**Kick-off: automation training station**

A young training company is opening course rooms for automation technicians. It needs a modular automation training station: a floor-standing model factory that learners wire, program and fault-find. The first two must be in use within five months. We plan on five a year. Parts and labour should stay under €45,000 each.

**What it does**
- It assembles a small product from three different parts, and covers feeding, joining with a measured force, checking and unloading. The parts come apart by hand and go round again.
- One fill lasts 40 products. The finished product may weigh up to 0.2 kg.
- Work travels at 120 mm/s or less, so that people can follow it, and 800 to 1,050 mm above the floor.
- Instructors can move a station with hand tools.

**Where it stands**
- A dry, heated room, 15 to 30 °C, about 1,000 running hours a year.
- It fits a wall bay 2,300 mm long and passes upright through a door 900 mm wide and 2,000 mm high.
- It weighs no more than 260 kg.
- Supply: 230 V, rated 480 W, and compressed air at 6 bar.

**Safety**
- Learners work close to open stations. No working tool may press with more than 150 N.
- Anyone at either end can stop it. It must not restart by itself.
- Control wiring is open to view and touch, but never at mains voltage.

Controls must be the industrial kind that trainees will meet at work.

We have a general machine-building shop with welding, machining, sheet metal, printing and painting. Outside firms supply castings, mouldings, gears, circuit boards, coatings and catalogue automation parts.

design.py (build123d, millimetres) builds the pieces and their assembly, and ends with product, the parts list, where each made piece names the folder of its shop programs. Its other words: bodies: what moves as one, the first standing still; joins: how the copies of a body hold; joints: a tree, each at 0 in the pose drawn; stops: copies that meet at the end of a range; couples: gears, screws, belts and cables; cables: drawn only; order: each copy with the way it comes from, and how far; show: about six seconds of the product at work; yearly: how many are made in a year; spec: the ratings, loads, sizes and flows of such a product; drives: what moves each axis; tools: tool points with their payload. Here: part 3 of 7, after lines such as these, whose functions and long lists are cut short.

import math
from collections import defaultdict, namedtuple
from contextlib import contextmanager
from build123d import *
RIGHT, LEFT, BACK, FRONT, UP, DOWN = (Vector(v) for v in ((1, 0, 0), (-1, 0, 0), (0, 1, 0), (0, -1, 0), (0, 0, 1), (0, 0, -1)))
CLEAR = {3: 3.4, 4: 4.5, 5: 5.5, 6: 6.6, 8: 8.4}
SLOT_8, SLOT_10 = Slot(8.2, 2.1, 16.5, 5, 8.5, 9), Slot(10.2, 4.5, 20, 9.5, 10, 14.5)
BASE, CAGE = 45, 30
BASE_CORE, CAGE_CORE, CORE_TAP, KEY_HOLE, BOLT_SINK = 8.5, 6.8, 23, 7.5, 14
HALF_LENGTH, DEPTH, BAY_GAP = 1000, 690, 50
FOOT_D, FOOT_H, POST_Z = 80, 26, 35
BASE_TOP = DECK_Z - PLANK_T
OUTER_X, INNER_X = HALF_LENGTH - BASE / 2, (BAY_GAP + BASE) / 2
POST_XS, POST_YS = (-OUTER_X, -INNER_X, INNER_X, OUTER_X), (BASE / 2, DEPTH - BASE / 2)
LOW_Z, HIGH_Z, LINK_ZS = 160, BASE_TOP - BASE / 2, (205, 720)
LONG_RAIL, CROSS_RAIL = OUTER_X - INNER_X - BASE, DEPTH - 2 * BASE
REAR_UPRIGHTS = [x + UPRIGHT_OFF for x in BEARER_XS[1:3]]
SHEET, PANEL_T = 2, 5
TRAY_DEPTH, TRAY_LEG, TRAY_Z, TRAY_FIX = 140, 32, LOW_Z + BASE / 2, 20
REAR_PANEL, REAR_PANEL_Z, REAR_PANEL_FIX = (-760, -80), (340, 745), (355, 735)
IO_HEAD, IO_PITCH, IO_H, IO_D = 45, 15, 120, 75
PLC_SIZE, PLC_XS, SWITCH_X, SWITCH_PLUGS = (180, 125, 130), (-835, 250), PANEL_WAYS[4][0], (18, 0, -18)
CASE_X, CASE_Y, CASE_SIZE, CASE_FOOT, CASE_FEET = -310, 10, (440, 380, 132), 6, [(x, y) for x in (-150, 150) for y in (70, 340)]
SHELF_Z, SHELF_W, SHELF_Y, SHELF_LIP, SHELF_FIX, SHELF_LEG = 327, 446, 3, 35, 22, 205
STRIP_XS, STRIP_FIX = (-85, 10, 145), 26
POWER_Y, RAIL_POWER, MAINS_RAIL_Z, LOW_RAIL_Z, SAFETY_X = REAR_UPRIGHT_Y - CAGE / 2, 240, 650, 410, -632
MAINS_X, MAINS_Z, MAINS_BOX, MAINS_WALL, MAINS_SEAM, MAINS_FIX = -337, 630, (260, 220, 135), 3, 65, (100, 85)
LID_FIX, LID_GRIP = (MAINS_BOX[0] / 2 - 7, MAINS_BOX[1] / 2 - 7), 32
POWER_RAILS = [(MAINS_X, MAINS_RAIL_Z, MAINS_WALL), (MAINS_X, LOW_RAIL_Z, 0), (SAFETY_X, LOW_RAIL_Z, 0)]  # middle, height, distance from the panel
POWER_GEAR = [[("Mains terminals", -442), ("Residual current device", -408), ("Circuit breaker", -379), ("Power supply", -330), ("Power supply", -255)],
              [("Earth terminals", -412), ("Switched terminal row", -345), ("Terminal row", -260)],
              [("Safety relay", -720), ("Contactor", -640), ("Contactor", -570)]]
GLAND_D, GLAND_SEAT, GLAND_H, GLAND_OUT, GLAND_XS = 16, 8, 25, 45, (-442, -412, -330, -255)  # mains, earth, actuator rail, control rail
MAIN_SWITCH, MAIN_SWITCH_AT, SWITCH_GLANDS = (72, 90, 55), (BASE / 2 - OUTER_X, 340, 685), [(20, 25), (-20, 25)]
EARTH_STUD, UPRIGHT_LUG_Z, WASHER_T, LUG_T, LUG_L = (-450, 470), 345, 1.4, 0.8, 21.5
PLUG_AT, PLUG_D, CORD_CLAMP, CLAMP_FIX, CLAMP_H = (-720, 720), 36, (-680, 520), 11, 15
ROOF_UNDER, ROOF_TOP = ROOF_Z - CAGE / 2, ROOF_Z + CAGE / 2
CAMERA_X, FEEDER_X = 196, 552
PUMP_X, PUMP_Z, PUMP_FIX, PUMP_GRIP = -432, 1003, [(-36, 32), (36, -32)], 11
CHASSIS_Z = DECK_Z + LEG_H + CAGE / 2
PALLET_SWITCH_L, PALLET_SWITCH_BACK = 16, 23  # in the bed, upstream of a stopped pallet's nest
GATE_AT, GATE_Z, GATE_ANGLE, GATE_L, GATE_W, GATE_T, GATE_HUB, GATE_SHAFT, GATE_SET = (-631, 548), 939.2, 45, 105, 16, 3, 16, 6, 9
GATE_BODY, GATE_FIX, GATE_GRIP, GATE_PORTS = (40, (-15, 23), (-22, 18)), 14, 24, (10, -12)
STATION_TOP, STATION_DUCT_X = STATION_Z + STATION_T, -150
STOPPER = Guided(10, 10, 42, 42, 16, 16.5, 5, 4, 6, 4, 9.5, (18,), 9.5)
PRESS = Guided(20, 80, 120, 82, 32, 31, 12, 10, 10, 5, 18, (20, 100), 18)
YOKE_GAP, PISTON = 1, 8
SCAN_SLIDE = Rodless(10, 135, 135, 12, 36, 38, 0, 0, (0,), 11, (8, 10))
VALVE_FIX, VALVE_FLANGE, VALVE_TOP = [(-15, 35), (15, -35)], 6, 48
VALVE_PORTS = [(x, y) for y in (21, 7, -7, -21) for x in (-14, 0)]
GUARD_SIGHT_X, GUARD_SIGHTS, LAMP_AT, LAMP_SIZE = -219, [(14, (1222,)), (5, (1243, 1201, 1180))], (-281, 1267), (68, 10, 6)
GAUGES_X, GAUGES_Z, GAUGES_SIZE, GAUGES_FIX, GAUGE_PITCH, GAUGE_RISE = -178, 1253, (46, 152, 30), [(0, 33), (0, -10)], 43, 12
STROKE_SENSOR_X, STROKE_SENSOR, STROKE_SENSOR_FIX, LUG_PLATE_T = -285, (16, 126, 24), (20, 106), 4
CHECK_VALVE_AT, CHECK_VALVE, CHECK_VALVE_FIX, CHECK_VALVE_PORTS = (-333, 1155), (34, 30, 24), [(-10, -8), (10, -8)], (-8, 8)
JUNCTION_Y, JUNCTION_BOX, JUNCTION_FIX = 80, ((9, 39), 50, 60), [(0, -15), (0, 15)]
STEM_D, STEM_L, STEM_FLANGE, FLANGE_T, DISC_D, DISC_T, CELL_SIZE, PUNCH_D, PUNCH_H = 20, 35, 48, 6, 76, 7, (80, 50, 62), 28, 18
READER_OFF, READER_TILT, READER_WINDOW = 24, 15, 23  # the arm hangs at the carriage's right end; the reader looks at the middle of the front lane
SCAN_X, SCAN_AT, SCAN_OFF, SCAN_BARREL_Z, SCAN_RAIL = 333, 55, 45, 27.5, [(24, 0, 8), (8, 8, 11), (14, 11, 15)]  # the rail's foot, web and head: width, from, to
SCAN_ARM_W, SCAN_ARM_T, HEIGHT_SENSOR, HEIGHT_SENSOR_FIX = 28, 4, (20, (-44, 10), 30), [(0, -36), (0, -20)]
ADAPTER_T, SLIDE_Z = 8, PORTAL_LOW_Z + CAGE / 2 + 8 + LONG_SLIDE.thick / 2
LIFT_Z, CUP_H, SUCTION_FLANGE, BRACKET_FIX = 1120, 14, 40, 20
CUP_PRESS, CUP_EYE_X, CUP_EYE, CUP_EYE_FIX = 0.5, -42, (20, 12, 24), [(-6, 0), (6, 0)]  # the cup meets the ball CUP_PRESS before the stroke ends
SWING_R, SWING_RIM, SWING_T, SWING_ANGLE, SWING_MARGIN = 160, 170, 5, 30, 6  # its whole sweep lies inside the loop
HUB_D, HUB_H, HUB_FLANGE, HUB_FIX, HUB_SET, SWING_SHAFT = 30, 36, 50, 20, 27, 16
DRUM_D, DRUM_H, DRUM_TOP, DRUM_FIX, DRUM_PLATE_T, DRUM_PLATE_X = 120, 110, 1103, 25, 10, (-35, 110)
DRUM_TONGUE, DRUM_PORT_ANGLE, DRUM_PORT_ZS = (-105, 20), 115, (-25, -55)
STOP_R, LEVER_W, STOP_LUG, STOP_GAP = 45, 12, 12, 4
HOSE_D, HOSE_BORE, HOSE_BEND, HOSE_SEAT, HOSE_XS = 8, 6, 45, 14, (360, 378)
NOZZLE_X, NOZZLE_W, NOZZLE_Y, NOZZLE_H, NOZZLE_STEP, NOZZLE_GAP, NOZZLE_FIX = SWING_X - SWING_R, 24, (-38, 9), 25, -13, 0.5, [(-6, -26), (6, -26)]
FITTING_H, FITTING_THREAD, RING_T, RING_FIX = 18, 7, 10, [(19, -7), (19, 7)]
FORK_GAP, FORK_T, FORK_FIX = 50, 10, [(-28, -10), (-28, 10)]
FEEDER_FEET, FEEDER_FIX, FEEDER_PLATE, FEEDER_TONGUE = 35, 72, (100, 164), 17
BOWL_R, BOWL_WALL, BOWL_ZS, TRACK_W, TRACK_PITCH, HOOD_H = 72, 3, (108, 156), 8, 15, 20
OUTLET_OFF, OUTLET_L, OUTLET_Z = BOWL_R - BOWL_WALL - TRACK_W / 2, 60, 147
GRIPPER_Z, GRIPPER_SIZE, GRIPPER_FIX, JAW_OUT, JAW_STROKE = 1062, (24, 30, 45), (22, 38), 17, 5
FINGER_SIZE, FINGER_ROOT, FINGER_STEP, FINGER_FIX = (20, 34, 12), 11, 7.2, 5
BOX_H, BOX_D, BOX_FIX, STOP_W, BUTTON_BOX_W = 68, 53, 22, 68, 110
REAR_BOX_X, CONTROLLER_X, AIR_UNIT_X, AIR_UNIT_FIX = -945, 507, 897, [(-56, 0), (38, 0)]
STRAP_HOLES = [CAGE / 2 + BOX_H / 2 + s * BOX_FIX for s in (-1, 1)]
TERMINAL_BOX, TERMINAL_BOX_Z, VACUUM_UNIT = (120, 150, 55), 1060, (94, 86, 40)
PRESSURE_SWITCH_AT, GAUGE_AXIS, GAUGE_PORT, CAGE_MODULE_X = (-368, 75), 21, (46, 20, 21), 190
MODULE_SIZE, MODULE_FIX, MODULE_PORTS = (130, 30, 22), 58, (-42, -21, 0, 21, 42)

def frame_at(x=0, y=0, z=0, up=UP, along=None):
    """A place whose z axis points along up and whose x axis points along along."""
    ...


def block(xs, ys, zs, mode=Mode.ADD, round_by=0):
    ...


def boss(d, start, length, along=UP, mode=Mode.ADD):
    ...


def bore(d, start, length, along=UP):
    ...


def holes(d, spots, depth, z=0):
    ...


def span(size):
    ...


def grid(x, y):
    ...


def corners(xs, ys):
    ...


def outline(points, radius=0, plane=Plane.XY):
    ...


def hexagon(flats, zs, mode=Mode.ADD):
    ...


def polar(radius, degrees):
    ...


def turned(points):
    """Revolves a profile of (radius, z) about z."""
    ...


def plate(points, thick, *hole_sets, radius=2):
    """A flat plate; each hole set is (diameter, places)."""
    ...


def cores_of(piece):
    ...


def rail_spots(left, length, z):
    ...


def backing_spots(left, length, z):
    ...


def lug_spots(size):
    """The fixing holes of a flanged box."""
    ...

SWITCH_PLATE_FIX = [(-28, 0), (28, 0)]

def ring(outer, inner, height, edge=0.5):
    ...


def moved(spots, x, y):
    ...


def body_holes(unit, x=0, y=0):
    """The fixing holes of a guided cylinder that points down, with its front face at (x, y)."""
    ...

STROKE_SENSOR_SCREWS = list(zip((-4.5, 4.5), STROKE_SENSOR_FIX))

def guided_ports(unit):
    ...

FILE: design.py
def make_guided_body(unit, end_ports=()):
    """The front face lies on z = 0 and the rods come out at +z. It is screwed down by its +y face; ports and switch groove face -y, unless the ports are in its rear end."""
    with BuildPart() as part:
        block(span(unit.width), span(unit.thick), (-unit.length, 0), round_by=2)
        holes(unit.bore, [(0, 0)], unit.stroke + PISTON, 12 - unit.length)
        holes(unit.rod + 0.1, [(0, 0)], 12 - unit.length)
        holes(unit.guide_d + 0.06, [(s * unit.guide, 0) for s in (-1, 1)], -unit.length)
        for x, row in body_holes(unit):
            bore(CLEAR[unit.screw], (x, -unit.thick / 2, -row), unit.thick, BACK)
        for z in () if end_ports else guided_ports(unit):
            bore(5, (0, -unit.thick / 2, z), 5, BACK)
        holes(5, [(x, 0) for x in end_ports], 5, -unit.length)
        if unit is not STOPPER:
            block((unit.guide - 2, unit.guide + 2), (-unit.thick / 2, 4 - unit.thick / 2), (-unit.length, 0), Mode.SUBTRACT)
    return part.part


def make_guided_yoke(unit):
    with BuildPart() as part:
        block(span(unit.width - 2), span(unit.thick - 2), (YOKE_GAP, YOKE_GAP + unit.yoke), round_by=2)
        holes(unit.screw, [(s * unit.tool, 0) for s in (-1, 1)], unit.yoke, YOKE_GAP)
        for s in (-1, 1):
            boss(unit.guide_d, (s * unit.guide, 0, YOKE_GAP), unit.length, DOWN)
        boss(unit.rod, (0, 0, YOKE_GAP), unit.length - 12, DOWN)
        boss(unit.bore - 0.1, (0, 0, 12 - unit.length), PISTON)
    return part.part


def round_ports(unit):
    return -6, 6 - unit.stroke - unit.ends


def make_round_cylinder(unit):
    """ISO 6432: the nose's shoulder lies on z = 0, the ports face +y."""
    rod, nose, cap, barrel, body, head = unit.rod / 2 + 0.05, unit.nose / 2, unit.cap / 2, unit.bore / 2 + 0.65, unit.stroke + unit.ends, (unit.ends - PISTON) / 2
    floor = -head - unit.stroke - PISTON
    with BuildPart() as part:
        turned([(rod, unit.nose_l), (nose, unit.nose_l), (nose, 0), (cap, 0), (cap, -12), (barrel, -12), (barrel, 12 - body), (cap, 12 - body), (cap, -body),
                (0, -body), (0, floor), (unit.bore / 2, floor), (unit.bore / 2, -head), (rod, -head)])
        if unit.tail:
            boss(unit.nose, (0, 0, -body), unit.tail, DOWN)
            bore(6, (-nose, 0, -body - unit.tail / 2), unit.nose, RIGHT)
        for z in round_ports(unit):
            bore(5, (0, cap, z), 5, FRONT)
    return part.part


def make_piston_rod(unit):
    piston = (PISTON - unit.ends) / 2 - unit.stroke
    with BuildPart() as part:
        boss(unit.bore - 0.1, (0, 0, piston), PISTON, DOWN)
        boss(unit.rod, (0, 0, piston), unit.out - piston)
    return part.part


def rodless_ends(unit):
    return unit.end / 2, unit.stroke + unit.carriage + 1.5 * unit.end


def make_rodless_frame(unit):
    """Two end plates on z = 0, with the barrel and two guide rods between them along x."""
    with BuildPart() as part:
        for y, d in ((0, unit.bore + 2), (-unit.guide, unit.guide_d), (unit.guide, unit.guide_d)):
            boss(d, (unit.end, y, unit.height / 2), unit.stroke + unit.carriage, RIGHT)
        for x in rodless_ends(unit):
            block((x - unit.end / 2, x + unit.end / 2), span(unit.width), (0, unit.height - 4))
            holes(CLEAR[5], [(x, y) for y in unit.fix], unit.height)
            holes(5, [(x, unit.port)], -5, unit.height - 4)
    return part.part


def make_rodless_carriage(unit, offset=0):
    with BuildPart() as part:
        block(span(unit.carriage), span(unit.width), (2, unit.height))
        chamfer(part.edges().filter_by(Axis.X), 1.5)
        for y, d in ((0, unit.bore + 2.4), (-unit.guide, unit.guide_d + 0.06), (unit.guide, unit.guide_d + 0.06)):
            bore(d, (-unit.carriage / 2, y, unit.height / 2), unit.carriage, RIGHT)
        holes(5, [(x + offset, y) for x, y in grid(*unit.holes)], -9, unit.height)
    return part.part


def make_scan_frame():
    """Two end plates on z = 0 with the barrel between them; a rail guides the carriage."""
    unit = SCAN_SLIDE
    with BuildPart() as part:
        boss(unit.bore + 2, (unit.end, 0, SCAN_BARREL_Z), unit.stroke + unit.carriage, RIGHT)
        for x in rodless_ends(unit):
            block((x - unit.end / 2, x + unit.end / 2), span(unit.width), (0, unit.height - 4))
            holes(CLEAR[5], [(x, y) for y in unit.fix], unit.height)
            holes(5, [(x, unit.port)], -5, unit.height - 4)
    return part.part


def make_scan_rail():
    with BuildPart() as part:
        for width, *zs in SCAN_RAIL:
            block((SCAN_SLIDE.end, SCAN_SLIDE.end + SCAN_SLIDE.stroke + SCAN_SLIDE.carriage), span(width), zs)
    return part.part


def make_scan_carriage():
    unit = SCAN_SLIDE
    with BuildPart() as part:
        block(span(unit.carriage), span(unit.width), (SCAN_RAIL[0][2] + 0.5, unit.height))
        chamfer(part.edges().filter_by(Axis.X), 1.5)
        for width, low, high in SCAN_RAIL[1:]:
            block(span(unit.carriage), span(width + 0.06), (low - 0.03, high + 0.03), Mode.SUBTRACT)
        bore(unit.bore + 2.4, (-unit.carriage / 2, 0, SCAN_BARREL_Z), unit.carriage, RIGHT)
        holes(5, moved(grid(*unit.holes), SCAN_OFF, 0), -9, unit.height)
        bore(16, (31, -unit.width / 2, 22), 3, BACK)  # grease nipple
        boss(8, (31, -unit.width / 2, 22), 3, BACK)
        block((-60, -22), (-unit.width / 2, 2 - unit.width / 2), (12, 23), Mode.SUBTRACT)  # seat of the switches' magnet
    return part.part


def make_gate_drive():
    """The shaft's axis is z; it is screwed down by its +y face, and its ports face -y."""
    width, ys, zs = GATE_BODY
    with BuildPart() as part:
        block(span(width), ys, zs, round_by=3)
        holes(GATE_SHAFT + 0.1, [(0, 0)], -30, zs[1])
        for x in (-GATE_FIX, GATE_FIX):
            bore(CLEAR[4], (x, ys[1], 0), GATE_GRIP, FRONT)
            bore(8, (x, ys[1] - GATE_GRIP, 0), GATE_GRIP, FRONT)
        for z in GATE_PORTS:
            bore(5, (0, ys[0], z), 5, BACK)
    return part.part


def make_gate_shaft():
    """Its flat faces -x."""
    top = GATE_Z - CHASSIS_Z - 1
    with BuildPart() as part:
        boss(GATE_SHAFT - 0.02, (0, 0, top), top + 30 - GATE_BODY[2][1], DOWN)
        block((-GATE_SHAFT, 0.5 - GATE_SHAFT / 2), span(GATE_SHAFT), (top - GATE_HUB, top), Mode.SUBTRACT)
    return part.part


# On the swing drive: its ports, and where the flanks of its stop lever lie at each end of the swing; z points outward
DRUM_PORTS = [Rot(0, 0, DRUM_PORT_ANGLE) * frame_at(DRUM_D / 2, 0, z, RIGHT) for z in DRUM_PORT_ZS]
SWING_STOPS = [Rot(0, 0, angle) * frame_at(side.X * LEVER_W / 2, STOP_R, -DRUM_H - STOP_LUG / 2, side) for angle, side in ((SWING_ANGLE, LEFT), (0, RIGHT))]


def make_swing_drive():
    with BuildPart() as part:
        turned([(0, 0), (DRUM_D / 2 - 3, 0), (DRUM_D / 2, -3), (DRUM_D / 2, 3 - DRUM_H), (DRUM_D / 2 - 3, -DRUM_H), (0, -DRUM_H)])
        holes(SWING_SHAFT + 0.1, [(0, 0)], DRUM_H - 20, -DRUM_H)
        holes(5, grid(DRUM_FIX, DRUM_FIX), -12)
        with Locations(*DRUM_PORTS):
            Cylinder(2.5, 12, mode=Mode.SUBTRACT)
        with Locations(*[stop * Pos(0, 0, STOP_GAP + STOP_LUG / 2) for stop in SWING_STOPS]):
            Box(STOP_LUG, STOP_LUG, STOP_LUG)
            Cylinder(2.5, STOP_LUG, mode=Mode.SUBTRACT)
    return part.part


def make_swing_shaft():
    """Its flat faces +y, and its stop lever points the other way."""
    with BuildPart() as part:
        boss(SWING_SHAFT - 0.02, (0, 0, -20), DRUM_H + 15, DOWN)
        block(span(SWING_SHAFT), (SWING_SHAFT / 2 - 1, SWING_SHAFT), (-DRUM_H - 35, -DRUM_H - STOP_LUG), Mode.SUBTRACT)
        boss(26, (0, 0, -DRUM_H - 2), STOP_LUG - 4, DOWN)
        block(span(LEVER_W), (-STOP_R - STOP_LUG / 2, 0), (2 - DRUM_H - STOP_LUG, -DRUM_H - 2))
    return part.part


def make_gripper():
    width, depth, height = GRIPPER_SIZE
    with BuildPart() as part:
        block(span(width), span(depth), (0, height), round_by=2)
        block(span(width), span(2 * JAW_OUT + 4), (0, 9), round_by=1)
        for s in (-1, 1):
            way = (s * (JAW_OUT - 8 - JAW_STROKE), s * JAW_OUT)
            block(span(16.1), way, (0, 3), Mode.SUBTRACT)
            block(span(20.1), way, (3, 7.1), Mode.SUBTRACT)
        for z in GRIPPER_FIX:
            bore(4, (0, depth / 2, z), 8, FRONT)
            bore(5, (-width / 2, -5, z), 5, RIGHT)
        block((width / 2, width / 2 + 3), span(4), (14, 34))  # jaw switch
    return part.part


def make_gripper_jaw():
    with BuildPart() as part:
        block(span(16), (JAW_OUT - 8, JAW_OUT), (-FINGER_ROOT - 1, 3))
        block(span(20), (JAW_OUT - 8, JAW_OUT), (3, 7))
        for s in (-1, 1):
            bore(3, (s * FINGER_FIX, JAW_OUT, -1 - FINGER_ROOT / 2), 8, FRONT)
    return part.part


# Air parts and sensors

def make_flow_control():
    """An M5 banjo elbow with a throttle screw; the 4 mm tube leaves along x."""
    with BuildPart() as part:
        turned([(1, -4), (2.5, -4), (2.5, 0), (4.5, 0), (4.5, 13), (2.5, 13), (2.5, 19), (0, 19), (0, 8), (1, 8)])
        boss(8, (2, 0, 7), 14, RIGHT)
        bore(4.1, (0, 0, 7), 16, RIGHT)
    return part.part


def make_suction_cup():
    with BuildPart() as part:
        turned([(1, -5), (2.5, -5), (2.5, 0), (4.5, 0), (4.5, 6), (1.6, 9), (1.6, CUP_H - 2), (2.2, CUP_H), (1.8, CUP_H), (1, CUP_H - 1)])
    return part.part


def make_cylinder_switch():
    with BuildPart() as part:
        block(span(20), span(4), (0, 5))
    return part.part


def make_barrel_sensor(d, length=30):
    """A threaded body; the sensing face lies on z = 0 and the plug points to +z."""
    with BuildPart() as part:
        turned([(0, 0), (d / 2, 0), (d / 2, length), (0.4 * d, length), (0.4 * d, length + 8), (0, length + 8)])
    return part.part


def make_pallet_switch():
    return ring(8, 0, PALLET_SWITCH_L)


def make_fork_barrier():
    """Its beam crosses the z axis along y, at half the fork's thickness; its back lies toward -x."""
    back = FORK_FIX[0][0]
    with BuildPart() as part:
        block((back - FORK_T / 2, 8), span(FORK_GAP + 2 * FORK_T), (0, FORK_T), round_by=2)
        block((back + FORK_T / 2, 8), span(FORK_GAP), (0, FORK_T), Mode.SUBTRACT)
        bore(3, (0, -FORK_GAP / 2 - 1, FORK_T / 2), FORK_GAP + 2, BACK)
        holes(CLEAR[4], FORK_FIX, FORK_T)
    return part.part


def make_ring_switch():
    return plate(corners((-10, RING_FIX[0][0] + 6), span(24)), RING_T, (HOSE_D + 1, [(0, 0)]), (CLEAR[4], RING_FIX), radius=4)


def make_cup_eye():
    """It hangs from z = 0; its slanted window looks toward -x, at the cup."""
    width, depth, height = CUP_EYE
    with BuildPart() as part:
        extrude(outline([(-width / 2, 0), (width / 2, 0), (width / 2, height), (0, height), (-width / 2, height - 6)], plane=Plane.XZ), depth / 2, both=True)
        holes(3, CUP_EYE_FIX, 8)
    return part.part


def make_stroke_sensor():
    """It lies on z = 0, and its rod comes out at y = 0."""
    width, length, depth = STROKE_SENSOR
    with BuildPart() as part:
        block(span(width), (0, length), (0, depth))
        bore(4.1, (0, 0, PRESS.thick / 2), length - 6, BACK)
        holes(CLEAR[3], STROKE_SENSOR_SCREWS, depth)
    return part.part


def make_stroke_sensor_rod():
    with BuildPart() as part:
        boss(4, (0, -20, PRESS.thick / 2), STROKE_SENSOR[1] + 10, BACK)
    return part.part


def make_check_valve():
    width, height, depth = CHECK_VALVE
    with BuildPart() as part:
        block(span(width), span(height), (0, depth), round_by=3)
        holes(CLEAR[4], CHECK_VALVE_FIX, depth)
        boss(10, (0, 4, depth), 5)  # bleed button
        for x in CHECK_VALVE_PORTS:
            bore(5, (x, height / 2, depth / 2 + 0.7 * x), 5, FRONT)
        boss(9, (-width / 2, 4, depth / 2), 8, LEFT)  # pilot port
    return part.part


def make_warning_lamp():
    return plate(corners(*map(span, LAMP_SIZE[:2])), LAMP_SIZE[2])


def make_junction_box():
    xs, length, height = JUNCTION_BOX
    with BuildPart() as part:
        block((-8, xs[1]), span(length), (0, 4), round_by=3)
        block(xs, span(length), (4, height), round_by=3)
        holes(CLEAR[5], JUNCTION_FIX, 4)
    return part.part


def make_height_sensor():
    """Its window lies on the origin and looks along z."""
    width, ys, height = HEIGHT_SENSOR
    with BuildPart() as part:
        block(span(width), ys, (-height, 0), round_by=2)
        block(span(12), span(14), (-1, 0), Mode.SUBTRACT)
        holes(4, HEIGHT_SENSOR_FIX, -8)
    return part.part


# On the vacuum unit's slanted shoulder; x runs up the slope
VACUUM_SHOULDER = frame_at(VACUUM_UNIT[0] / 2 - 14, VACUUM_UNIT[1] / 2 - 14, VACUUM_UNIT[2] / 2, Vector(polar(1, 45)), Vector(polar(1, 135)))


def make_vacuum_unit():
    (left, right), (low, top), depth = *map(span, VACUUM_UNIT[:2]), VACUUM_UNIT[2]
    with BuildPart() as part:
        extrude(outline([(left, low), (right, low), (right, top - 28), (right - 28, top), (left, top)], 3), depth, dir=UP)
        chamfer(part.faces().sort_by(Axis.Z)[-1].edges(), 2)
        with Locations(VACUUM_SHOULDER * Pos(-10, 0, 9)):
            Box(12, 20, 22)  # exhaust elbow
        with Locations((-10, -24, depth)), GridLocations(0, 6, 1, 4):
            Box(50, 2, 4, mode=Mode.SUBTRACT)  # vents
        holes(CLEAR[4], PUMP_FIX, depth)
        holes(8, PUMP_FIX, depth, PUMP_GRIP)
    return part.part


def make_vacuum_filter():
    with BuildPart() as part:
        block(span(VACUUM_UNIT[0] - 4), (-VACUUM_UNIT[1] / 2 - 14, -VACUUM_UNIT[1] / 2), (0, VACUUM_UNIT[2] - 2), round_by=4)
    return part.part


def make_vacuum_switch():
    left, top = -VACUUM_UNIT[0] / 2, VACUUM_UNIT[1] / 2
    with BuildPart() as part:
        block((left - 40, left), (top - 32, top - 4), (0, 30), round_by=2)
        block((left - 35, left - 5), (top - 20, top - 8), (29, 30), Mode.SUBTRACT)  # display
        for x in (10, 20, 30):
            boss(5, (left - x, top - 26, 30), 1.5)
    return part.part


def make_valve_terminal():
    with BuildPart() as part:
        block(span(58), span(80), (0, VALVE_FLANGE), round_by=2)
        block(span(58), span(58), (VALVE_FLANGE, 22))
        for _, y in VALVE_PORTS[::2]:
            block((-26, 28), (y - 6.5, y + 6.5), (22, VALVE_TOP - 6))
        for x, y in VALVE_PORTS:
            boss(9, (x, y, VALVE_TOP - 6), 6)
        holes(4.1, VALVE_PORTS, -10, VALVE_TOP)
        holes(CLEAR[4], VALVE_FIX, VALVE_FLANGE)
        for y in (-14, 14):
            bore(6.1, (-29, y, 14), 12, RIGHT)  # air supply and coil plug
    return part.part


GAUGE_SPOTS = [(0, GAUGE_RISE + k * GAUGE_PITCH) for k in (-1, 0, 1)]

def make_regulator_block():
    width, height, depth = GAUGES_SIZE
    with BuildPart() as part:
        block(span(width), span(height), (0, depth), round_by=2)
        holes(CLEAR[4], GAUGES_FIX, depth)
        holes(8, GAUGES_FIX, -8, depth)
        holes(5, GAUGE_SPOTS, -8, depth)
        bore(6, (0, -height / 2, depth / 2), 12, BACK)
    return part.part


def dial(radius, z):
    """Engraved ticks and a pointer."""
    with Locations((0, 0, z)), PolarLocations(0.8 * radius, 7, -45, 315):
        Box(0.25 * radius, 0.6, 0.6, mode=Mode.SUBTRACT)
    with Locations((0, 0, z)):
        Box(0.65 * radius, 1.2, 0.8, rotation=(0, 0, 70), align=(Align.MIN, Align.CENTER, Align.MIN))
    boss(3.5, (0, 0, z), 1)


def make_gauge():
    with BuildPart() as part:
        turned([(0, -6), (2.5, -6), (2.5, 0), (14, 0), (14, 8), (12.5, 8), (12.5, 6.5), (0, 6.5)])
        dial(12.5, 6.5)
    return part.part


LINE_UNIT, LINE_UNIT_FIX = 30, [(0, -24), (0, 24)]


def make_line_regulator():
    with BuildPart() as part:
        block(span(20), span(64), (0, 4), round_by=3)
        block(span(LINE_UNIT), span(LINE_UNIT), (4, 4 + LINE_UNIT), round_by=3)
        boss(22, (LINE_UNIT / 2, 0, 4 + LINE_UNIT / 2), 30, RIGHT)  # setting knob
        holes(5, [(0, 0)], -8, 4 + LINE_UNIT)
        holes(CLEAR[5], LINE_UNIT_FIX, 4)
    return part.part


TRAP_FIX = [(0, 24), (0, 44)]


def make_water_trap():
    with BuildPart() as part:
        block(span(20), (0, 52), (0, 4), round_by=3)
        block(span(LINE_UNIT), span(LINE_UNIT), (0, 4 + LINE_UNIT), round_by=3)
        holes(CLEAR[5], TRAP_FIX, 4)
    return part.part


def make_water_trap_bowl():
    with BuildPart() as part:
        turned([(0, 0), (12, 0), (12, 56), (8, 63), (3, 63), (3, 72), (0, 72)])
    return part.part


def make_knob(d, height):
    with BuildPart() as part:
        boss(d, (0, 0, 0), height)
        fillet(part.edges().sort_by(Axis.Z)[-1], min(d, height) / 4)
    return part.part


def make_regulator_knob():
    with BuildPart() as part:
        add(make_knob(24, 26))
        boss(6, (0, 0, 0), 10, DOWN)
    return part.part


AIR_AXIS = 58


def make_air_service_unit():
    """Filter regulator on its foot, with the setting knob on top."""
    with BuildPart() as part:
        block((-64, 46), span(CAGE), (0, 4), round_by=2)
        turned([(0, 4), (19, 4), (19, 80), (15, 88), (17, 90), (16, 112), (0, 112)])
        block(span(48), span(40), (AIR_AXIS - 20, AIR_AXIS + 18), round_by=4)
        with Locations((0, 0, 102)), PolarLocations(17, 12):
            Box(3, 3, 20, mode=Mode.SUBTRACT)
        bore(5, (0, -20, AIR_AXIS), 8, BACK)
        holes(CLEAR[5], AIR_UNIT_FIX, 4)
    return part.part


def make_dump_valve():
    with BuildPart() as part:
        block((-44, -30), span(26), (14, AIR_AXIS + 10), round_by=2)
        boss(16, (-24, 0, AIR_AXIS), 6, LEFT)
    return part.part


def make_air_elbow():
    with BuildPart() as part:
        boss(16, (24, 0, AIR_AXIS), 22, RIGHT)
        boss(11, (40, 0, AIR_AXIS), 22, BACK)
    return part.part


def make_shut_off_valve():
    """Its lever stands open."""
    with BuildPart() as part:
        block((46, 96), span(28), (14, AIR_AXIS - 6), round_by=4)
        block((46, 58), span(20), (AIR_AXIS - 6, AIR_AXIS + 6))
        with Locations(Pos(56, 0, AIR_AXIS - 4) * Rot(0, -25, 0)):
            Box(32, 12, 4, align=(Align.MIN, Align.CENTER, Align.CENTER))
    return part.part


def make_force_sensor():
    width, depth, height = CELL_SIZE
    with BuildPart() as part:
        block(span(width), span(depth), (-height, 0), round_by=4)
        boss(8, (0, 0, 0), DISC_T + 13)
        boss(8, (0, 0, -height), 8, DOWN)
        boss(9, (0, -depth / 2, -18), 6, FRONT)
    return part.part


def make_amplifier():
    with BuildPart() as part:
        block(span(34), span(34), (-52, 0), round_by=3)
        boss(8, (0, 0, 0), 14)
        boss(11, (-10, 0, -52), 10, DOWN)  # cable gland
    return part.part


def make_code_reader():
    """Its window looks down and back at the lane."""
    with BuildPart() as part:
        extrude(outline([(8, 0), (8, 30), (20 * math.tan(math.radians(READER_TILT)) - 20, 30), (-20, 10), (-20, 0)], plane=Plane.YZ), 15, both=True)
        holes(4, [(-9, 0), (9, 0)], 8)
    return part.part


def make_camera():
    with BuildPart() as part:
        boss(42, (0, -25, -63), 50, BACK)
        fillet(part.edges().filter_by(GeomType.CIRCLE), 4)
        boss(18, (0, 0, -63), 26, DOWN)
        boss(24, (0, 0, -63), 23)
    return part.part


def make_camera_stem():
    with BuildPart() as part:
        turned([(0, -40), (12, -40), (14, -30), (14, 0), (0, 0)])
        holes(8, [(0, 0)], -CORE_TAP)
    return part.part


def make_flanged_box(width, height, depth, screw):
    """A housing on z = 0, with a seam under its lid and a fixing lug at each end of y."""
    with BuildPart() as part:
        block(span(width), span(height), (0, depth - 9), round_by=4)
        block(span(width - 2), span(height - 2), (depth - 9, depth - 8), round_by=3)
        block(span(width), span(height), (depth - 8, depth), round_by=4)
        block(span(20), span(height + 32), (0, 4), round_by=3)
        holes(CLEAR[screw], lug_spots((width, height)), 4)
    return part.part


def make_field_module():
    length, width, height = MODULE_SIZE
    with BuildPart() as part:
        block(span(length - 26), span(width), (4, height), round_by=3)
        chamfer(part.faces().sort_by(Axis.Z)[-1].edges(), 1.5)
        block(span(length), span(width), (0, 4), round_by=4)
        holes(3, [(x + u, -10.5) for x in MODULE_PORTS for u in (-4, 4)], -1, height)  # lamps
        for x in MODULE_PORTS:
            block((x - 8, x + 8), (-width / 2, 0.8 - width / 2), (8, 17), Mode.SUBTRACT)  # label field
        holes(CLEAR[5], [(s * MODULE_FIX, 0) for s in (-1, 1)], 4)
    return part.part


def make_module_socket():
    """IEC 61076-2-101, M12."""
    with BuildPart() as part:
        hexagon(14, (0, 2))
        boss(12, (0, 0, 2), 4)
        holes(8.2, [(0, 0)], -3, 6)
    return part.part


def make_pressure_switch():
    """The gauge faces -y; the knob that sets the switch is on its left, the push-in fitting on its right."""
    with BuildPart() as part:
        block(span(70), (-8, 34), (0, 4), round_by=3)
        block(span(40), (6, 34), (4, 36), round_by=2)
        boss(38, (0, 6, GAUGE_AXIS), 16, FRONT)
        bore(30, (0, -10, GAUGE_AXIS), 4, BACK)
        boss(18, (-20, GAUGE_PORT[1], GAUGE_AXIS), 14, LEFT)
        bore(6, (-34, GAUGE_PORT[1], GAUGE_AXIS), 12, RIGHT)
        boss(13, GAUGE_PORT, GAUGE_PORT[0] - 20, LEFT)
        bore(4.1, GAUGE_PORT, 14, LEFT)
        holes(CLEAR[5], [(-28, 0), (28, 0)], 4)
    return part.part


def make_pressure_dial():
    with BuildPart() as part:
        boss(30, (0, 0, 0), 1.5)
        dial(15, 1.5)
    return part.part


def make_pressure_knob():
    with BuildPart() as part:
        turned([(0, -10), (3, -10), (3, 0), (14, 0), (14, 24), (11, 30), (0, 30)])
        with Locations((0, 0, 17)), PolarLocations(14, 12):
            Box(2.4, 2.4, 26, mode=Mode.SUBTRACT)
    return part.part


# Bowl feeder and operator boxes

def make_feeder_drive():
    with BuildPart() as part:
        turned([(0, 12), (58, 12), (60, 14), (60, 98), (58, 100), (40, 100), (40, 108), (0, 108)])
        block((-40, -12), (-62, -40), (22, 56))
        for x, y in grid(FEEDER_FEET, FEEDER_FEET):
            boss(20, (x, y, 0), 12)
        holes(5, grid(FEEDER_FEET, FEEDER_FEET), 10)
    return part.part


def make_feeder_bowl():
    """The balls climb a spiral track on its wall, and leave it at a tangent through the hose's socket."""
    (foot, rim), wall, track = BOWL_ZS, BOWL_R - BOWL_WALL, OUTLET_Z - HOSE_BORE / 2
    floor, mouth = track - 2 * TRACK_PITCH, Vector(-OUTLET_L, -OUTLET_OFF, OUTLET_Z)
    with BuildPart() as part:
        turned([(0, foot), (BOWL_R - 4, foot), (BOWL_R, foot + 4), (BOWL_R, rim), (wall, rim), (wall, floor + 0.5), (wall - 12, floor + 0.5), (0, floor + 8)])
        ledge = outline(corners((-wall - 1, TRACK_W - wall), (floor - 2, floor)), plane=Plane.YZ)
        sweep(ledge, Edge.make_helix(TRACK_PITCH, 2 * TRACK_PITCH, OUTLET_OFF, (0, 0, floor), lefthand=True).rotate(Axis.Z, -90), is_frenet=True)
        boss(HOSE_D + 4, mouth, OUTLET_L - 1, RIGHT)
        bore(HOSE_BORE, mouth, OUTLET_L - 1, RIGHT)
        bore(HOSE_D, mouth, HOSE_SEAT, RIGHT)
    return part.part


def make_feeder_hood():
    """It lies on the bowl's rim by its weight, centred by a skirt, and is lifted off for filling."""
    skirt = BOWL_R - BOWL_WALL - 0.3
    with BuildPart() as part:
        turned([(skirt - 2, -3), (skirt - 0.6, -3), (skirt, -2), (skirt, 0), (BOWL_R, 0), (BOWL_R - 2, HOOD_H), (0, HOOD_H), (0, HOOD_H - 2), (skirt - 2, HOOD_H - 2)])
    return part.part


def make_ball_hose():
    """In the plant's x and z: from the bowl's socket, through both ring switches, to the nozzle's fitting."""
    top, (upper, lower), end = ROOF_TOP + ADAPTER_T + OUTLET_Z, HOSE_XS, STATION_TOP + NOZZLE_H + FITTING_H - HOSE_SEAT
    way = [(FEEDER_X - OUTLET_L + HOSE_SEAT, top), (466, top), (388, 1588), (upper, 1532), (upper, 1380), (lower, 1300), (lower, 1075), (NOZZLE_X, 1005), (NOZZLE_X, end)]
    with BuildPart() as part:
        with BuildLine(Plane.XZ) as path:
            FilletPolyline(*way, radius=HOSE_BEND)
        with BuildSketch(Plane((way[0][0], 0, top), z_dir=LEFT)):
            Circle(HOSE_D / 2)
            Circle(HOSE_BORE / 2, mode=Mode.SUBTRACT)
        sweep(path=path.wire())
    return part.part


def make_hose_fitting():
    with BuildPart() as part:
        boss(10, (0, 0, 0), FITTING_THREAD, DOWN)
        hexagon(14, (0, 8))
        boss(13, (0, 0, 8), FITTING_H - 8)
        holes(HOSE_BORE, [(0, 0)], FITTING_H + FITTING_THREAD, -FITTING_THREAD)
        holes(HOSE_D, [(0, 0)], -HOSE_SEAT, FITTING_H)
    return part.part


def box_inserts(fix):
    return grid(fix, BOX_FIX)


def make_box_base(width, fix):
    with BuildPart() as part:
        block(span(width), span(BOX_H), (0, 28), round_by=5)
        block(span(width - 6), span(BOX_H - 6), (8, 28), Mode.SUBTRACT, 3)
        holes(4, box_inserts(fix), 7.5)
        boss(12, (0, 0, 0), 10, DOWN)  # cable gland
    return part.part


def make_box_lid(width):
    with BuildPart() as part:
        block(span(width), span(BOX_H), (28, BOX_D), round_by=5)
        fillet(part.faces().sort_by(Axis.Z)[-1].edges(), 2)
        block(span(width - 6), span(BOX_H - 6), (28, BOX_D - 5), Mode.SUBTRACT, 3)
        for x, y in grid(width / 2 - 7, BOX_H / 2 - 7):  # captive lid screws
            bore(7, (x, y, BOX_D), 3, DOWN)
            boss(5.5, (x, y, BOX_D - 3), 2)
            block((x - 3, x + 3), (y - 0.5, y + 0.5), (BOX_D - 2, BOX_D), Mode.SUBTRACT)
    return part.part


def make_push_button():
    """A flush cap in its bezel."""
    with BuildPart() as part:
        turned([(0, 0), (14.5, 0), (14.5, 10), (13, 12), (12, 12), (12, 8), (11.3, 8), (11.3, 11), (0, 11)])
    return part.part


def make_stop_button():
    with BuildPart() as part:
        turned([(0, 0), (14, 0), (14, 18), (20, 20), (20, 30), (16, 35), (0, 37)])
    return part.part


CONTROLLER_SIZE = (110, 104, 46)


def make_feeder_controller():
    width, height, depth = CONTROLLER_SIZE
    with BuildPart() as part:
        block(span(width), (-height, 0), (0, depth), round_by=4)
        holes(4, [(0, CAGE / 2 - y) for y in STRAP_HOLES], 7.5)
    return part.part


def make_controller_face():
    return plate(corners(span(56), span(50)), 2)


# Controls; they clip on EN 60715 rail, 35 x 7.5

TOP_HAT = [(13.5, 0), (13.5, 6.5), (17.5, 6.5), (17.5, 7.5), (12.5, 7.5), (12.5, 1)]
PLC_RAIL_T = 3


def top_hat(length, z=0):
    extrude(outline([(y, h + z) for y, h in TOP_HAT] + [(-y, h + z) for y, h in TOP_HAT[::-1]], plane=Plane.YZ), length, dir=RIGHT)


def make_device_rail(length):
    with BuildPart() as part:
        top_hat(length)
        holes(CLEAR[4], rail_spots(0, length, 0), 1)
    return part.part


def make_plc_rail(length):
    with BuildPart() as part:
        block((0, length), span(122), (0, 2 * PLC_RAIL_T - 0.5))
        block((0, length), span(112), (PLC_RAIL_T, 2 * PLC_RAIL_T), Mode.SUBTRACT)
        top_hat(length, PLC_RAIL_T)
        holes(CLEAR[4], backing_spots(0, length, 0), PLC_RAIL_T)
    return part.part


def rail_housing(xs, height, depth):
    block(xs, span(height), (3.5, depth))
    block(xs, span(34), (3, 7.5), Mode.SUBTRACT)
    block(xs, span(35), (6.5, 7.5), Mode.SUBTRACT)


def make_io_station(modules):
    """The network head and the terminal modules, which are wired from below."""
    width = IO_HEAD + modules * IO_PITCH
    with BuildPart() as part:
        rail_housing((0, width), IO_H, 40)
        block((0, IO_HEAD - 1), span(IO_H), (40, IO_D))
        block((IO_HEAD, width), (-22, IO_H / 2), (40, IO_D - 2))
        for x in (6, 24):
            block((x, x + 14), (0, 40), (IO_D, IO_D + 14))  # RJ45 plugs
    return part.part


def make_io_modules(modules):
    with BuildPart() as part:
        block((IO_HEAD + 2, IO_HEAD + modules * IO_PITCH - 2), (-12, -10), (IO_D - 2, IO_D - 1))
        with Locations((IO_HEAD + modules * IO_PITCH / 2, 15, IO_D - 0.5)), GridLocations(IO_PITCH, 0, modules, 1):
            Box(IO_PITCH - 4, 54, 3)
    return part.part


def make_plc():
    width, height, depth = PLC_SIZE
    with BuildPart() as part:
        rail_housing(span(width), height, depth)
        chamfer(part.faces().sort_by(Axis.Z)[-1].edges().filter_by(Axis.X), 4)
        for x in (-30, 10, 50):
            block((x - 0.5, x + 0.5), span(height), (depth - 5, depth), Mode.SUBTRACT)  # seams between its modules
        with Locations((0, height / 2, 70)), GridLocations(8, 0, 20, 1):
            Box(3, 3, 60, mode=Mode.SUBTRACT)  # vents
        block((58, 66), (15, 45), (depth - 4, depth), Mode.SUBTRACT)  # memory card
    return part.part


def make_plc_flap():
    return plate(corners((22, 36), (-52, -22)), 2, radius=1)


def make_network_switch():
    with BuildPart() as part:
        rail_housing(span(60), 125, 110)
        for x, y in grid(13, 22):
            block((x - 7, x + 7), (y - 14, y + 14), (110, 124))  # RJ45 plugs
        for x in SWITCH_PLUGS:
            block((x - 7, x + 7), (-74, -62), (50, 64))
    return part.part


def make_rail_device(width, height, depth, poles=1):
    """Modular gear with a row of terminals on each shoulder."""
    with BuildPart() as part:
        rail_housing(span(width), height, depth - 18)
        block(span(width), span(height / 2), (depth - 18, depth))
        with Locations((0, 0, depth - 18)), GridLocations(width / poles, 0.75 * height, poles, 2):
            Box(3.5, 6, 10, mode=Mode.SUBTRACT)
    return part.part


MAINS_GLANDS = [frame_at(MAINS_X - x, -MAINS_BOX[1] / 2, GLAND_OUT, FRONT) for x in GLAND_XS]
MAIN_SWITCH_GLANDS = [frame_at(x, -MAIN_SWITCH[1] / 2, z, FRONT) for x, z in SWITCH_GLANDS]


def mains_shell(zs, hollow):
    width, height, _ = MAINS_BOX
    block(span(width), span(height), zs, round_by=6)
    block(span(width - 2 * MAINS_WALL), span(height - 2 * MAINS_WALL), hollow, Mode.SUBTRACT, 3)
    for x, y in grid(*LID_FIX):
        boss(12, (x, y, zs[0]), zs[1] - zs[0])


def make_mains_box():
    bottom = -MAINS_BOX[1] / 2
    with BuildPart() as part:
        mains_shell((0, MAINS_SEAM), (MAINS_WALL, MAINS_SEAM))
        block(span(2 * LID_FIX[0]), (bottom, bottom + GLAND_SEAT), (0, GLAND_OUT + GLAND_D))
        with Locations(*MAINS_GLANDS):
            Cylinder(GLAND_D / 2, 2 * GLAND_SEAT, mode=Mode.SUBTRACT)
        holes(CLEAR[4], grid(*MAINS_FIX) + rail_spots(-RAIL_POWER / 2, RAIL_POWER, MAINS_RAIL_Z - MAINS_Z), MAINS_WALL)
        holes(4, grid(*LID_FIX), -12, MAINS_SEAM)
    return part.part


def make_mains_box_lid():
    depth = MAINS_BOX[2]
    with BuildPart() as part:
        mains_shell((MAINS_SEAM, depth), (MAINS_SEAM, depth - MAINS_WALL))
        holes(CLEAR[4], grid(*LID_FIX), LID_GRIP, MAINS_SEAM)
        holes(8, grid(*LID_FIX), depth, MAINS_SEAM + LID_GRIP)
        with Locations((0, 0, depth)), GridLocations(7, 160, 30, 2):
            Box(2, 40, 2 * MAINS_WALL, mode=Mode.SUBTRACT)  # vents, too narrow for a tool (IP3X)
    return part.part


def make_main_switch():
    with BuildPart() as part:
        add(make_flanged_box(*MAIN_SWITCH, 4))
        with Locations(*MAIN_SWITCH_GLANDS):
            Cylinder(GLAND_D / 2, 2 * GLAND_SEAT + 8, mode=Mode.SUBTRACT)
    return part.part


def make_main_switch_handle():
    with BuildPart() as part:
        boss(48, (0, 0, 0), 4)
        block(span(10), span(46), (4, 19), round_by=3)
        bore(7, (-5, 12, 11), 10, RIGHT)  # for a padlock
    return part.part


def make_mains_plug():
    """CEE 7/7, along x from its cord."""
    with BuildPart() as part:
        revolve(outline([(0, 0), (0, 5.5), (25, 7), (45, PLUG_D / 2), (63, PLUG_D / 2), (63, 0)]), Axis.X)
        for y in span(19):
            boss(4.8, (63, y, 0), 19, RIGHT)
    return part.part


def make_cord_grip():
    with BuildPart() as part:
        block(span(2 * CLAMP_FIX + 10), span(14), (0, CLAMP_H), round_by=3)
        bore(7.8, (0, -7, CLAMP_H / 2), 14, BACK)
        holes(CLEAR[4], [(x, 0) for x in span(2 * CLAMP_FIX)], CLAMP_H)
    return part.part


def make_terminal_strip():
    with BuildPart() as part:
        block(span(2 * STRIP_FIX + 10), span(16), (0, 4), round_by=2)
        block(span(2 * STRIP_FIX - 10), span(16), (4, 16))
        holes(CLEAR[4], [(-STRIP_FIX, 0), (STRIP_FIX, 0)], 4)
        holes(3, [(x, 0) for x in range(-15, 16, 6)], -3, 16)
    return part.part


def make_rack_case():
    """3U; its front lies on y = 0."""
    width, depth, height = CASE_SIZE
    with BuildPart() as part:
        block(span(width), (0, depth), (CASE_FOOT, CASE_FOOT + height))
        fillet(part.edges().filter_by(Axis.Y), 3)
        block(span(width), (14, 15), (CASE_FOOT + height - 1, CASE_FOOT + height), Mode.SUBTRACT)
        for x, y in CASE_FEET:
            boss(24, (x, y, 0), CASE_FOOT)
        holes(5, CASE_FEET, 10)
    return part.part


def make_rack_keypad():
    with BuildPart() as part:
        block(span(205), span(84), (0, 5), round_by=3)
        block((-92, -18), (-32, 22), (0, 5), Mode.SUBTRACT)
        with Locations((45, -4, 5)), GridLocations(24, 24, 4, 2):
            Box(18, 14, 3)
    return part.part


def make_rack_switch(width, height):
    with BuildPart() as part:
        block(span(width), span(height), (0, 4), round_by=2)
        block(span(width / 2), (-height / 3, 0), (4, 10))
    return part.part


# Places of all copies, in the order of assembly

PLACES, BODIES, STEPS = defaultdict(list), defaultdict(list, frame=[]), [[]]
JOINS, JOINTS, STOPS, COUPLES, DRIVES, TOOLS, CABLES = [], [], [], [], [], [], []
PORTS, SWITCHES, PLUGS = {}, {}, {}  # where tubes and cables begin; each leaves along its x


def origin(place, x=0, y=0, z=0):
    return (place * Pos(x, y, z)).position


def heading(place, way=UP):
    return origin(place, *way) - origin(place)


def listed(vector):
    return [round(v, 3) for v in vector]


def register(piece, place, body="frame"):
    PLACES[piece].append(place)
    BODIES[body].append(f"{piece}-{len(PLACES[piece])}")
    return BODIES[body][-1]


def step(names, way, travel):
    STEPS[-1].append({"put": names, "from": listed(way), "travel": round(travel)})


def put(piece, place, way=None, travel=40, body="frame", join=None):
    """One copy, which comes in from its own +z unless way says otherwise."""
    name = register(piece, place, body)
    step([name], heading(place) if way is None else way, travel)
    if join:
        JOINS.append([name, *join])
    return name


def put_unit(parts, way, travel=40):
    names = [register(*part) for part in parts]
    step(names, way, travel)
    return names


@contextmanager
def group(name, way=None, travel=60):
    """What is built on the bench first, and then brought in from way."""
    STEPS.append([])
    yield
    steps = STEPS.pop()
    name = f"{name} {sum(s.get('group', '').startswith(name) for s in STEPS[0]) + 1}"
    STEPS[0].append({"group": name, "steps": steps})
    step(["@" + name], way, travel)


# Threadlocker goes on all set screws without a lock nut, the light barrier, the force sensor, the feeder and whatever rides on a slide
CAP, BUTTON, SUNK, SET, HEX = "Cap screw", "Button screw", "Countersunk screw", "Set screw", "Hex bolt"


def screws(kind, d, length, place, spots=((0, 0),), z=0, body="frame", travel=0):
    names = [register(f"{kind} M{d}x{length}", place * Pos(x, y, z), body) for x, y in spots]
    step(names, heading(place), travel or length + 12)
    return names


def nuts(d, place, spots=((0, 0),), across=False, slot=SLOT_8):
    """Hammer nuts under the face z = 0 of place, in slots along its x, or across it."""
    for x, y in spots:
        seat = place * Pos(x, y, -slot.lip) * Rot(0, 0, 90 * across)
        put(f"Hammer nut {slot.opening:.0f} M{d}", seat, travel=17)
        STEPS[-1][-1]["turn"] = {"at": listed(origin(seat)), "axis": listed(heading(seat)), "angle": 90}


def fix(piece, place, spots, screw, grip, across=False, slot=SLOT_8, way=None, travel=40, more=()):
    """A piece that is screwed to T-slots; more: the other parts of a bought unit, each with its place on the piece."""
    nuts(screw[1], place, spots, across, slot)
    names = put_unit([(piece, place), *[(part, place * seat) for part, seat in more]], heading(place) if way is None else way, travel)
    screws(*screw, place, spots, grip)
    return names[0]


def facing_front(x, y, z):
    return frame_at(x, y, z, FRONT)


def facing_back(x, y, z):
    return frame_at(x, y, z, BACK, LEFT)


def through_bolt(x, y, z, side):
    """Goes through the profile whose axis passes (x, y, z), into the core of the one behind it."""
    screws(CAP, 8, 40, frame_at(x, y, z, side), z=CAGE / 2 - SLOT_8.depth)


def axis(name, kind, on, place, way, travel=None, **more):
    JOINTS.append({"name": name, "type": kind, "on": on, "moves": name, "at": listed(origin(place)), "axis": listed(way), **({"range": travel} if travel else {}), **more})


def drive(name, by, rated, speed, peak=None):
    DRIVES.append({"joint": name, "by": by, "rated": rated, "peak": peak or rated, "speed": speed})


def thrust(piston, rod=0, bar=6):
    """In N; with a rod, it is the pull."""
    return round(bar / 10 * math.pi * (piston ** 2 - rod ** 2) / 4)


def flow_controls(name, seats, body="frame", piece="Flow control"):
    for seat in sorted(seats, key=lambda seat: round(origin(seat).Z)):
        put(piece, seat, travel=8, body=body)
    PORTS[name] = [(body, seat * Pos(16, 0, 7)) for seat in seats]


def guided_cylinder(name, piece, unit, place, length, speed, on="frame", out=0, tubes=LEFT, bar=6, end_ports=()):
    """Mounts the cylinder with screws of that length, and gives the place of its yoke's face."""
    face = place * frame_at(0, -unit.thick / 2, 0, FRONT)
    pair = put_unit([(piece, place, on), (piece + " yoke", place * Pos(0, 0, out), name)], heading(face))
    screws(CAP, unit.screw, length, face, [(x, -row) for x, row in body_holes(unit)], body=on)
    in_end = [place * frame_at(x, 0, -unit.length, DOWN, tubes) for x in end_ports]
    flow_controls(name, in_end or [face * frame_at(0, z, 0, UP, tubes) for z in guided_ports(unit)], on)
    if unit is not STOPPER:
        seats = [face * frame_at(unit.guide, 16 + z - unit.length, -4, UP, FRONT) for z in (0, unit.stroke)]
        for seat in seats:
            put("Cylinder switch", seat, travel=10, body=on, join=(pair[0], "clamp"))
        SWITCHES[name] = [(on, seat * frame_at(7, 0, 5, RIGHT, UP)) for seat in seats]
    axis(name, "slide", on, place, heading(place), [-out, unit.stroke - out])
    drive(name, pair, thrust(unit.bore, unit.rod, bar), speed, thrust(unit.bore, bar=bar))
    return place * Pos(0, 0, out + YOKE_GAP + unit.yoke)


def rodless_cylinder(name, piece, unit, place, out, length, speed, more=()):
    """Mounts the slide on T-slots, and gives the place of its carriage's top."""
    spots, carriage = [(x, y) for x in rodless_ends(unit) for y in unit.fix], place * Pos(unit.end + unit.carriage / 2 + out, 0, 0)
    nuts(5, place, spots, len(unit.fix) > 1)
    pair = put_unit([(piece, place, "frame"), (piece + " carriage", carriage, name), *[(part, place) for part in more]], heading(place))[:2]
    screws(BUTTON, 5, length, place, spots, unit.height - 4)
    flow_controls(name, [place * frame_at(x, unit.port, unit.height - 4, UP, BACK) for x in rodless_ends(unit)])
    SWITCHES[name] = [("frame", place * frame_at(x, unit.width / 2, unit.height / 2, UP, BACK)) for x in rodless_ends(unit)]
    axis(name, "slide", "frame", carriage, heading(place, RIGHT), [-out, unit.stroke - out])
    drive(name, pair, thrust(unit.bore), speed)
    return carriage * Pos(0, 0, unit.height)


def slide_in(piece, start, way, length, legs=()):
    """A 45 mm rail with a central screw in each end; their heads slide down the posts' slots."""
    place = frame_at(*start, way, BACK if way is RIGHT else LEFT)
    with group("rail", UP, BASE_TOP - start[2] + 30):
        put(piece, place)
        screws(BUTTON, 10, 25, place * frame_at(up=DOWN), z=SLOT_10.lip)
        screws(BUTTON, 10, 25, place, z=length + SLOT_10.lip)
        for x, side in legs:
            stand("Shelf leg", frame_at(x, start[1], start[2] + BASE / 2), side, length / 2 + 30, SLOT_10)


def stand(piece, place, way, travel, slot=SLOT_8):
    """A profile whose central screws slide along the slot that it stands on."""
    with group("stand", way, travel):
        put(piece, place)
        screws(BUTTON, 8, 20, place * frame_at(up=DOWN), [(x, 0) for x in cores_of(piece)], slot.lip)


def build_base():
    """Each bay is built and tightened on its own, while the key holes in its inner posts are still free; then the links join the two."""
    for xs in (POST_XS[:2], POST_XS[2:]):
        with group("bay", RIGHT):
            for x in xs:
                for y in POST_YS:
                    with group("post", UP):
                        put_unit([("Levelling foot", Pos(x, y, 0)), ("Foot stem", Pos(x, y, 0))], UP)
                        put("Thin nut M10", Pos(x, y, POST_Z - 5))
                        put("Outer post" if abs(x) == OUTER_X else "Inner post", Pos(x, y, POST_Z))
            for z in (LOW_Z, HIGH_Z):
                for x in xs:
                    slide_in("Cross rail", (x, BASE, z), BACK, CROSS_RAIL)
                slide_in("Long rail", (xs[0] + BASE / 2, POST_YS[1], z), RIGHT, LONG_RAIL)
            legs = [(CASE_X - SHELF_LEG, LEFT), (CASE_X + SHELF_LEG, RIGHT)] if xs[0] < CASE_X else []
            slide_in("Rack rail" if legs else "Long rail", (xs[0] + BASE / 2, POST_YS[0], LOW_Z), RIGHT, LONG_RAIL, legs)
    for y in POST_YS:
        for z in LINK_ZS:
            slide_in("Frame link", (-BAY_GAP / 2, y, z), RIGHT, BAY_GAP)


def clip_on(parts, place, rail, travel=40):
    names = put_unit([(piece, place * Pos(0, 0, z)) for piece, z in parts], heading(place), travel)
    JOINS.append([names[0], rail, "snap"])


def earth_lug(place):
    """The washer's teeth cut through paint and anodising; the wire leaves along x."""
    put("Lock washer", place)
    put("Ring terminal", place * Pos(0, 0, WASHER_T))
    return place * Pos(0, 0, WASHER_T + LUG_T)


def build_power():
    left, low = REAR_PANEL[0], REAR_PANEL_Z[0]
    fix("Power panel", facing_front(left, POWER_Y, low), [(x - left, z - low) for x in REAR_UPRIGHTS for z in REAR_PANEL_FIX], (BUTTON, 5, 12), PANEL_T, True)
    x, z = EARTH_STUD
    screws(BUTTON, 6, 20, facing_front(x, POWER_Y - PANEL_T, z))
    put("Nut M6", earth_lug(frame_at(x, POWER_Y, z, BACK)))
    for seat, slot, length in ((frame_at(REAR_UPRIGHTS[0], POWER_Y + CAGE, UPRIGHT_LUG_Z, BACK), SLOT_8, 10), (frame_at(GLAND_XS[1], POST_YS[1], TRAY_Z, UP, FRONT), SLOT_10, 12)):
        nuts(6, seat, across=True, slot=slot)
        screws(BUTTON, 6, length, earth_lug(seat))
    box = facing_back(MAINS_X, POWER_Y, MAINS_Z)
    with group("mains box", BACK, 160):
        put("Mains box", box)
        for gland in MAINS_GLANDS:
            put("Cable gland", box * gland, travel=12)
    screws(BUTTON, 4, 8, box, grid(*MAINS_FIX), MAINS_WALL)
    for (x, z, lift), gear in zip(POWER_RAILS, POWER_GEAR):
        seat = facing_back(x + RAIL_POWER / 2, POWER_Y + lift, z)
        rail = put("Power rail", seat, travel=80)
        screws(BUTTON, 4, 8 if lift else 6, seat, rail_spots(0, RAIL_POWER, 0), 1)
        for piece, place in gear:
            clip_on([(piece, 0)], facing_back(place, POWER_Y + lift, z), rail, 80)
    put("Mains box lid", box, travel=90)
    screws(CAP, 4, 40, box, grid(*LID_FIX), MAINS_SEAM + LID_GRIP)
    grip = frame_at(CORD_CLAMP[0], POWER_Y, CORD_CLAMP[1], BACK, UP)
    put("Cord grip", grip)
    screws(CAP, 4, 20, grip, [(x, 0) for x in span(2 * CLAMP_FIX)], CLAMP_H)
    fix("Switch plate", frame_at(*MAIN_SWITCH_AT[:2], HIGH_Z, RIGHT), SWITCH_PLATE_FIX, (BUTTON, 6, 12), PANEL_T, slot=SLOT_10)
    switch = frame_at(*MAIN_SWITCH_AT, LEFT, FRONT)
    put_unit([("Main switch", switch), ("Main switch handle", switch * Pos(0, 0, MAIN_SWITCH[2]))], LEFT)
    screws(BUTTON, 4, 8, switch, lug_spots(MAIN_SWITCH), 4)
    for gland in MAIN_SWITCH_GLANDS:
        put("Cable gland", switch * gland, travel=12)
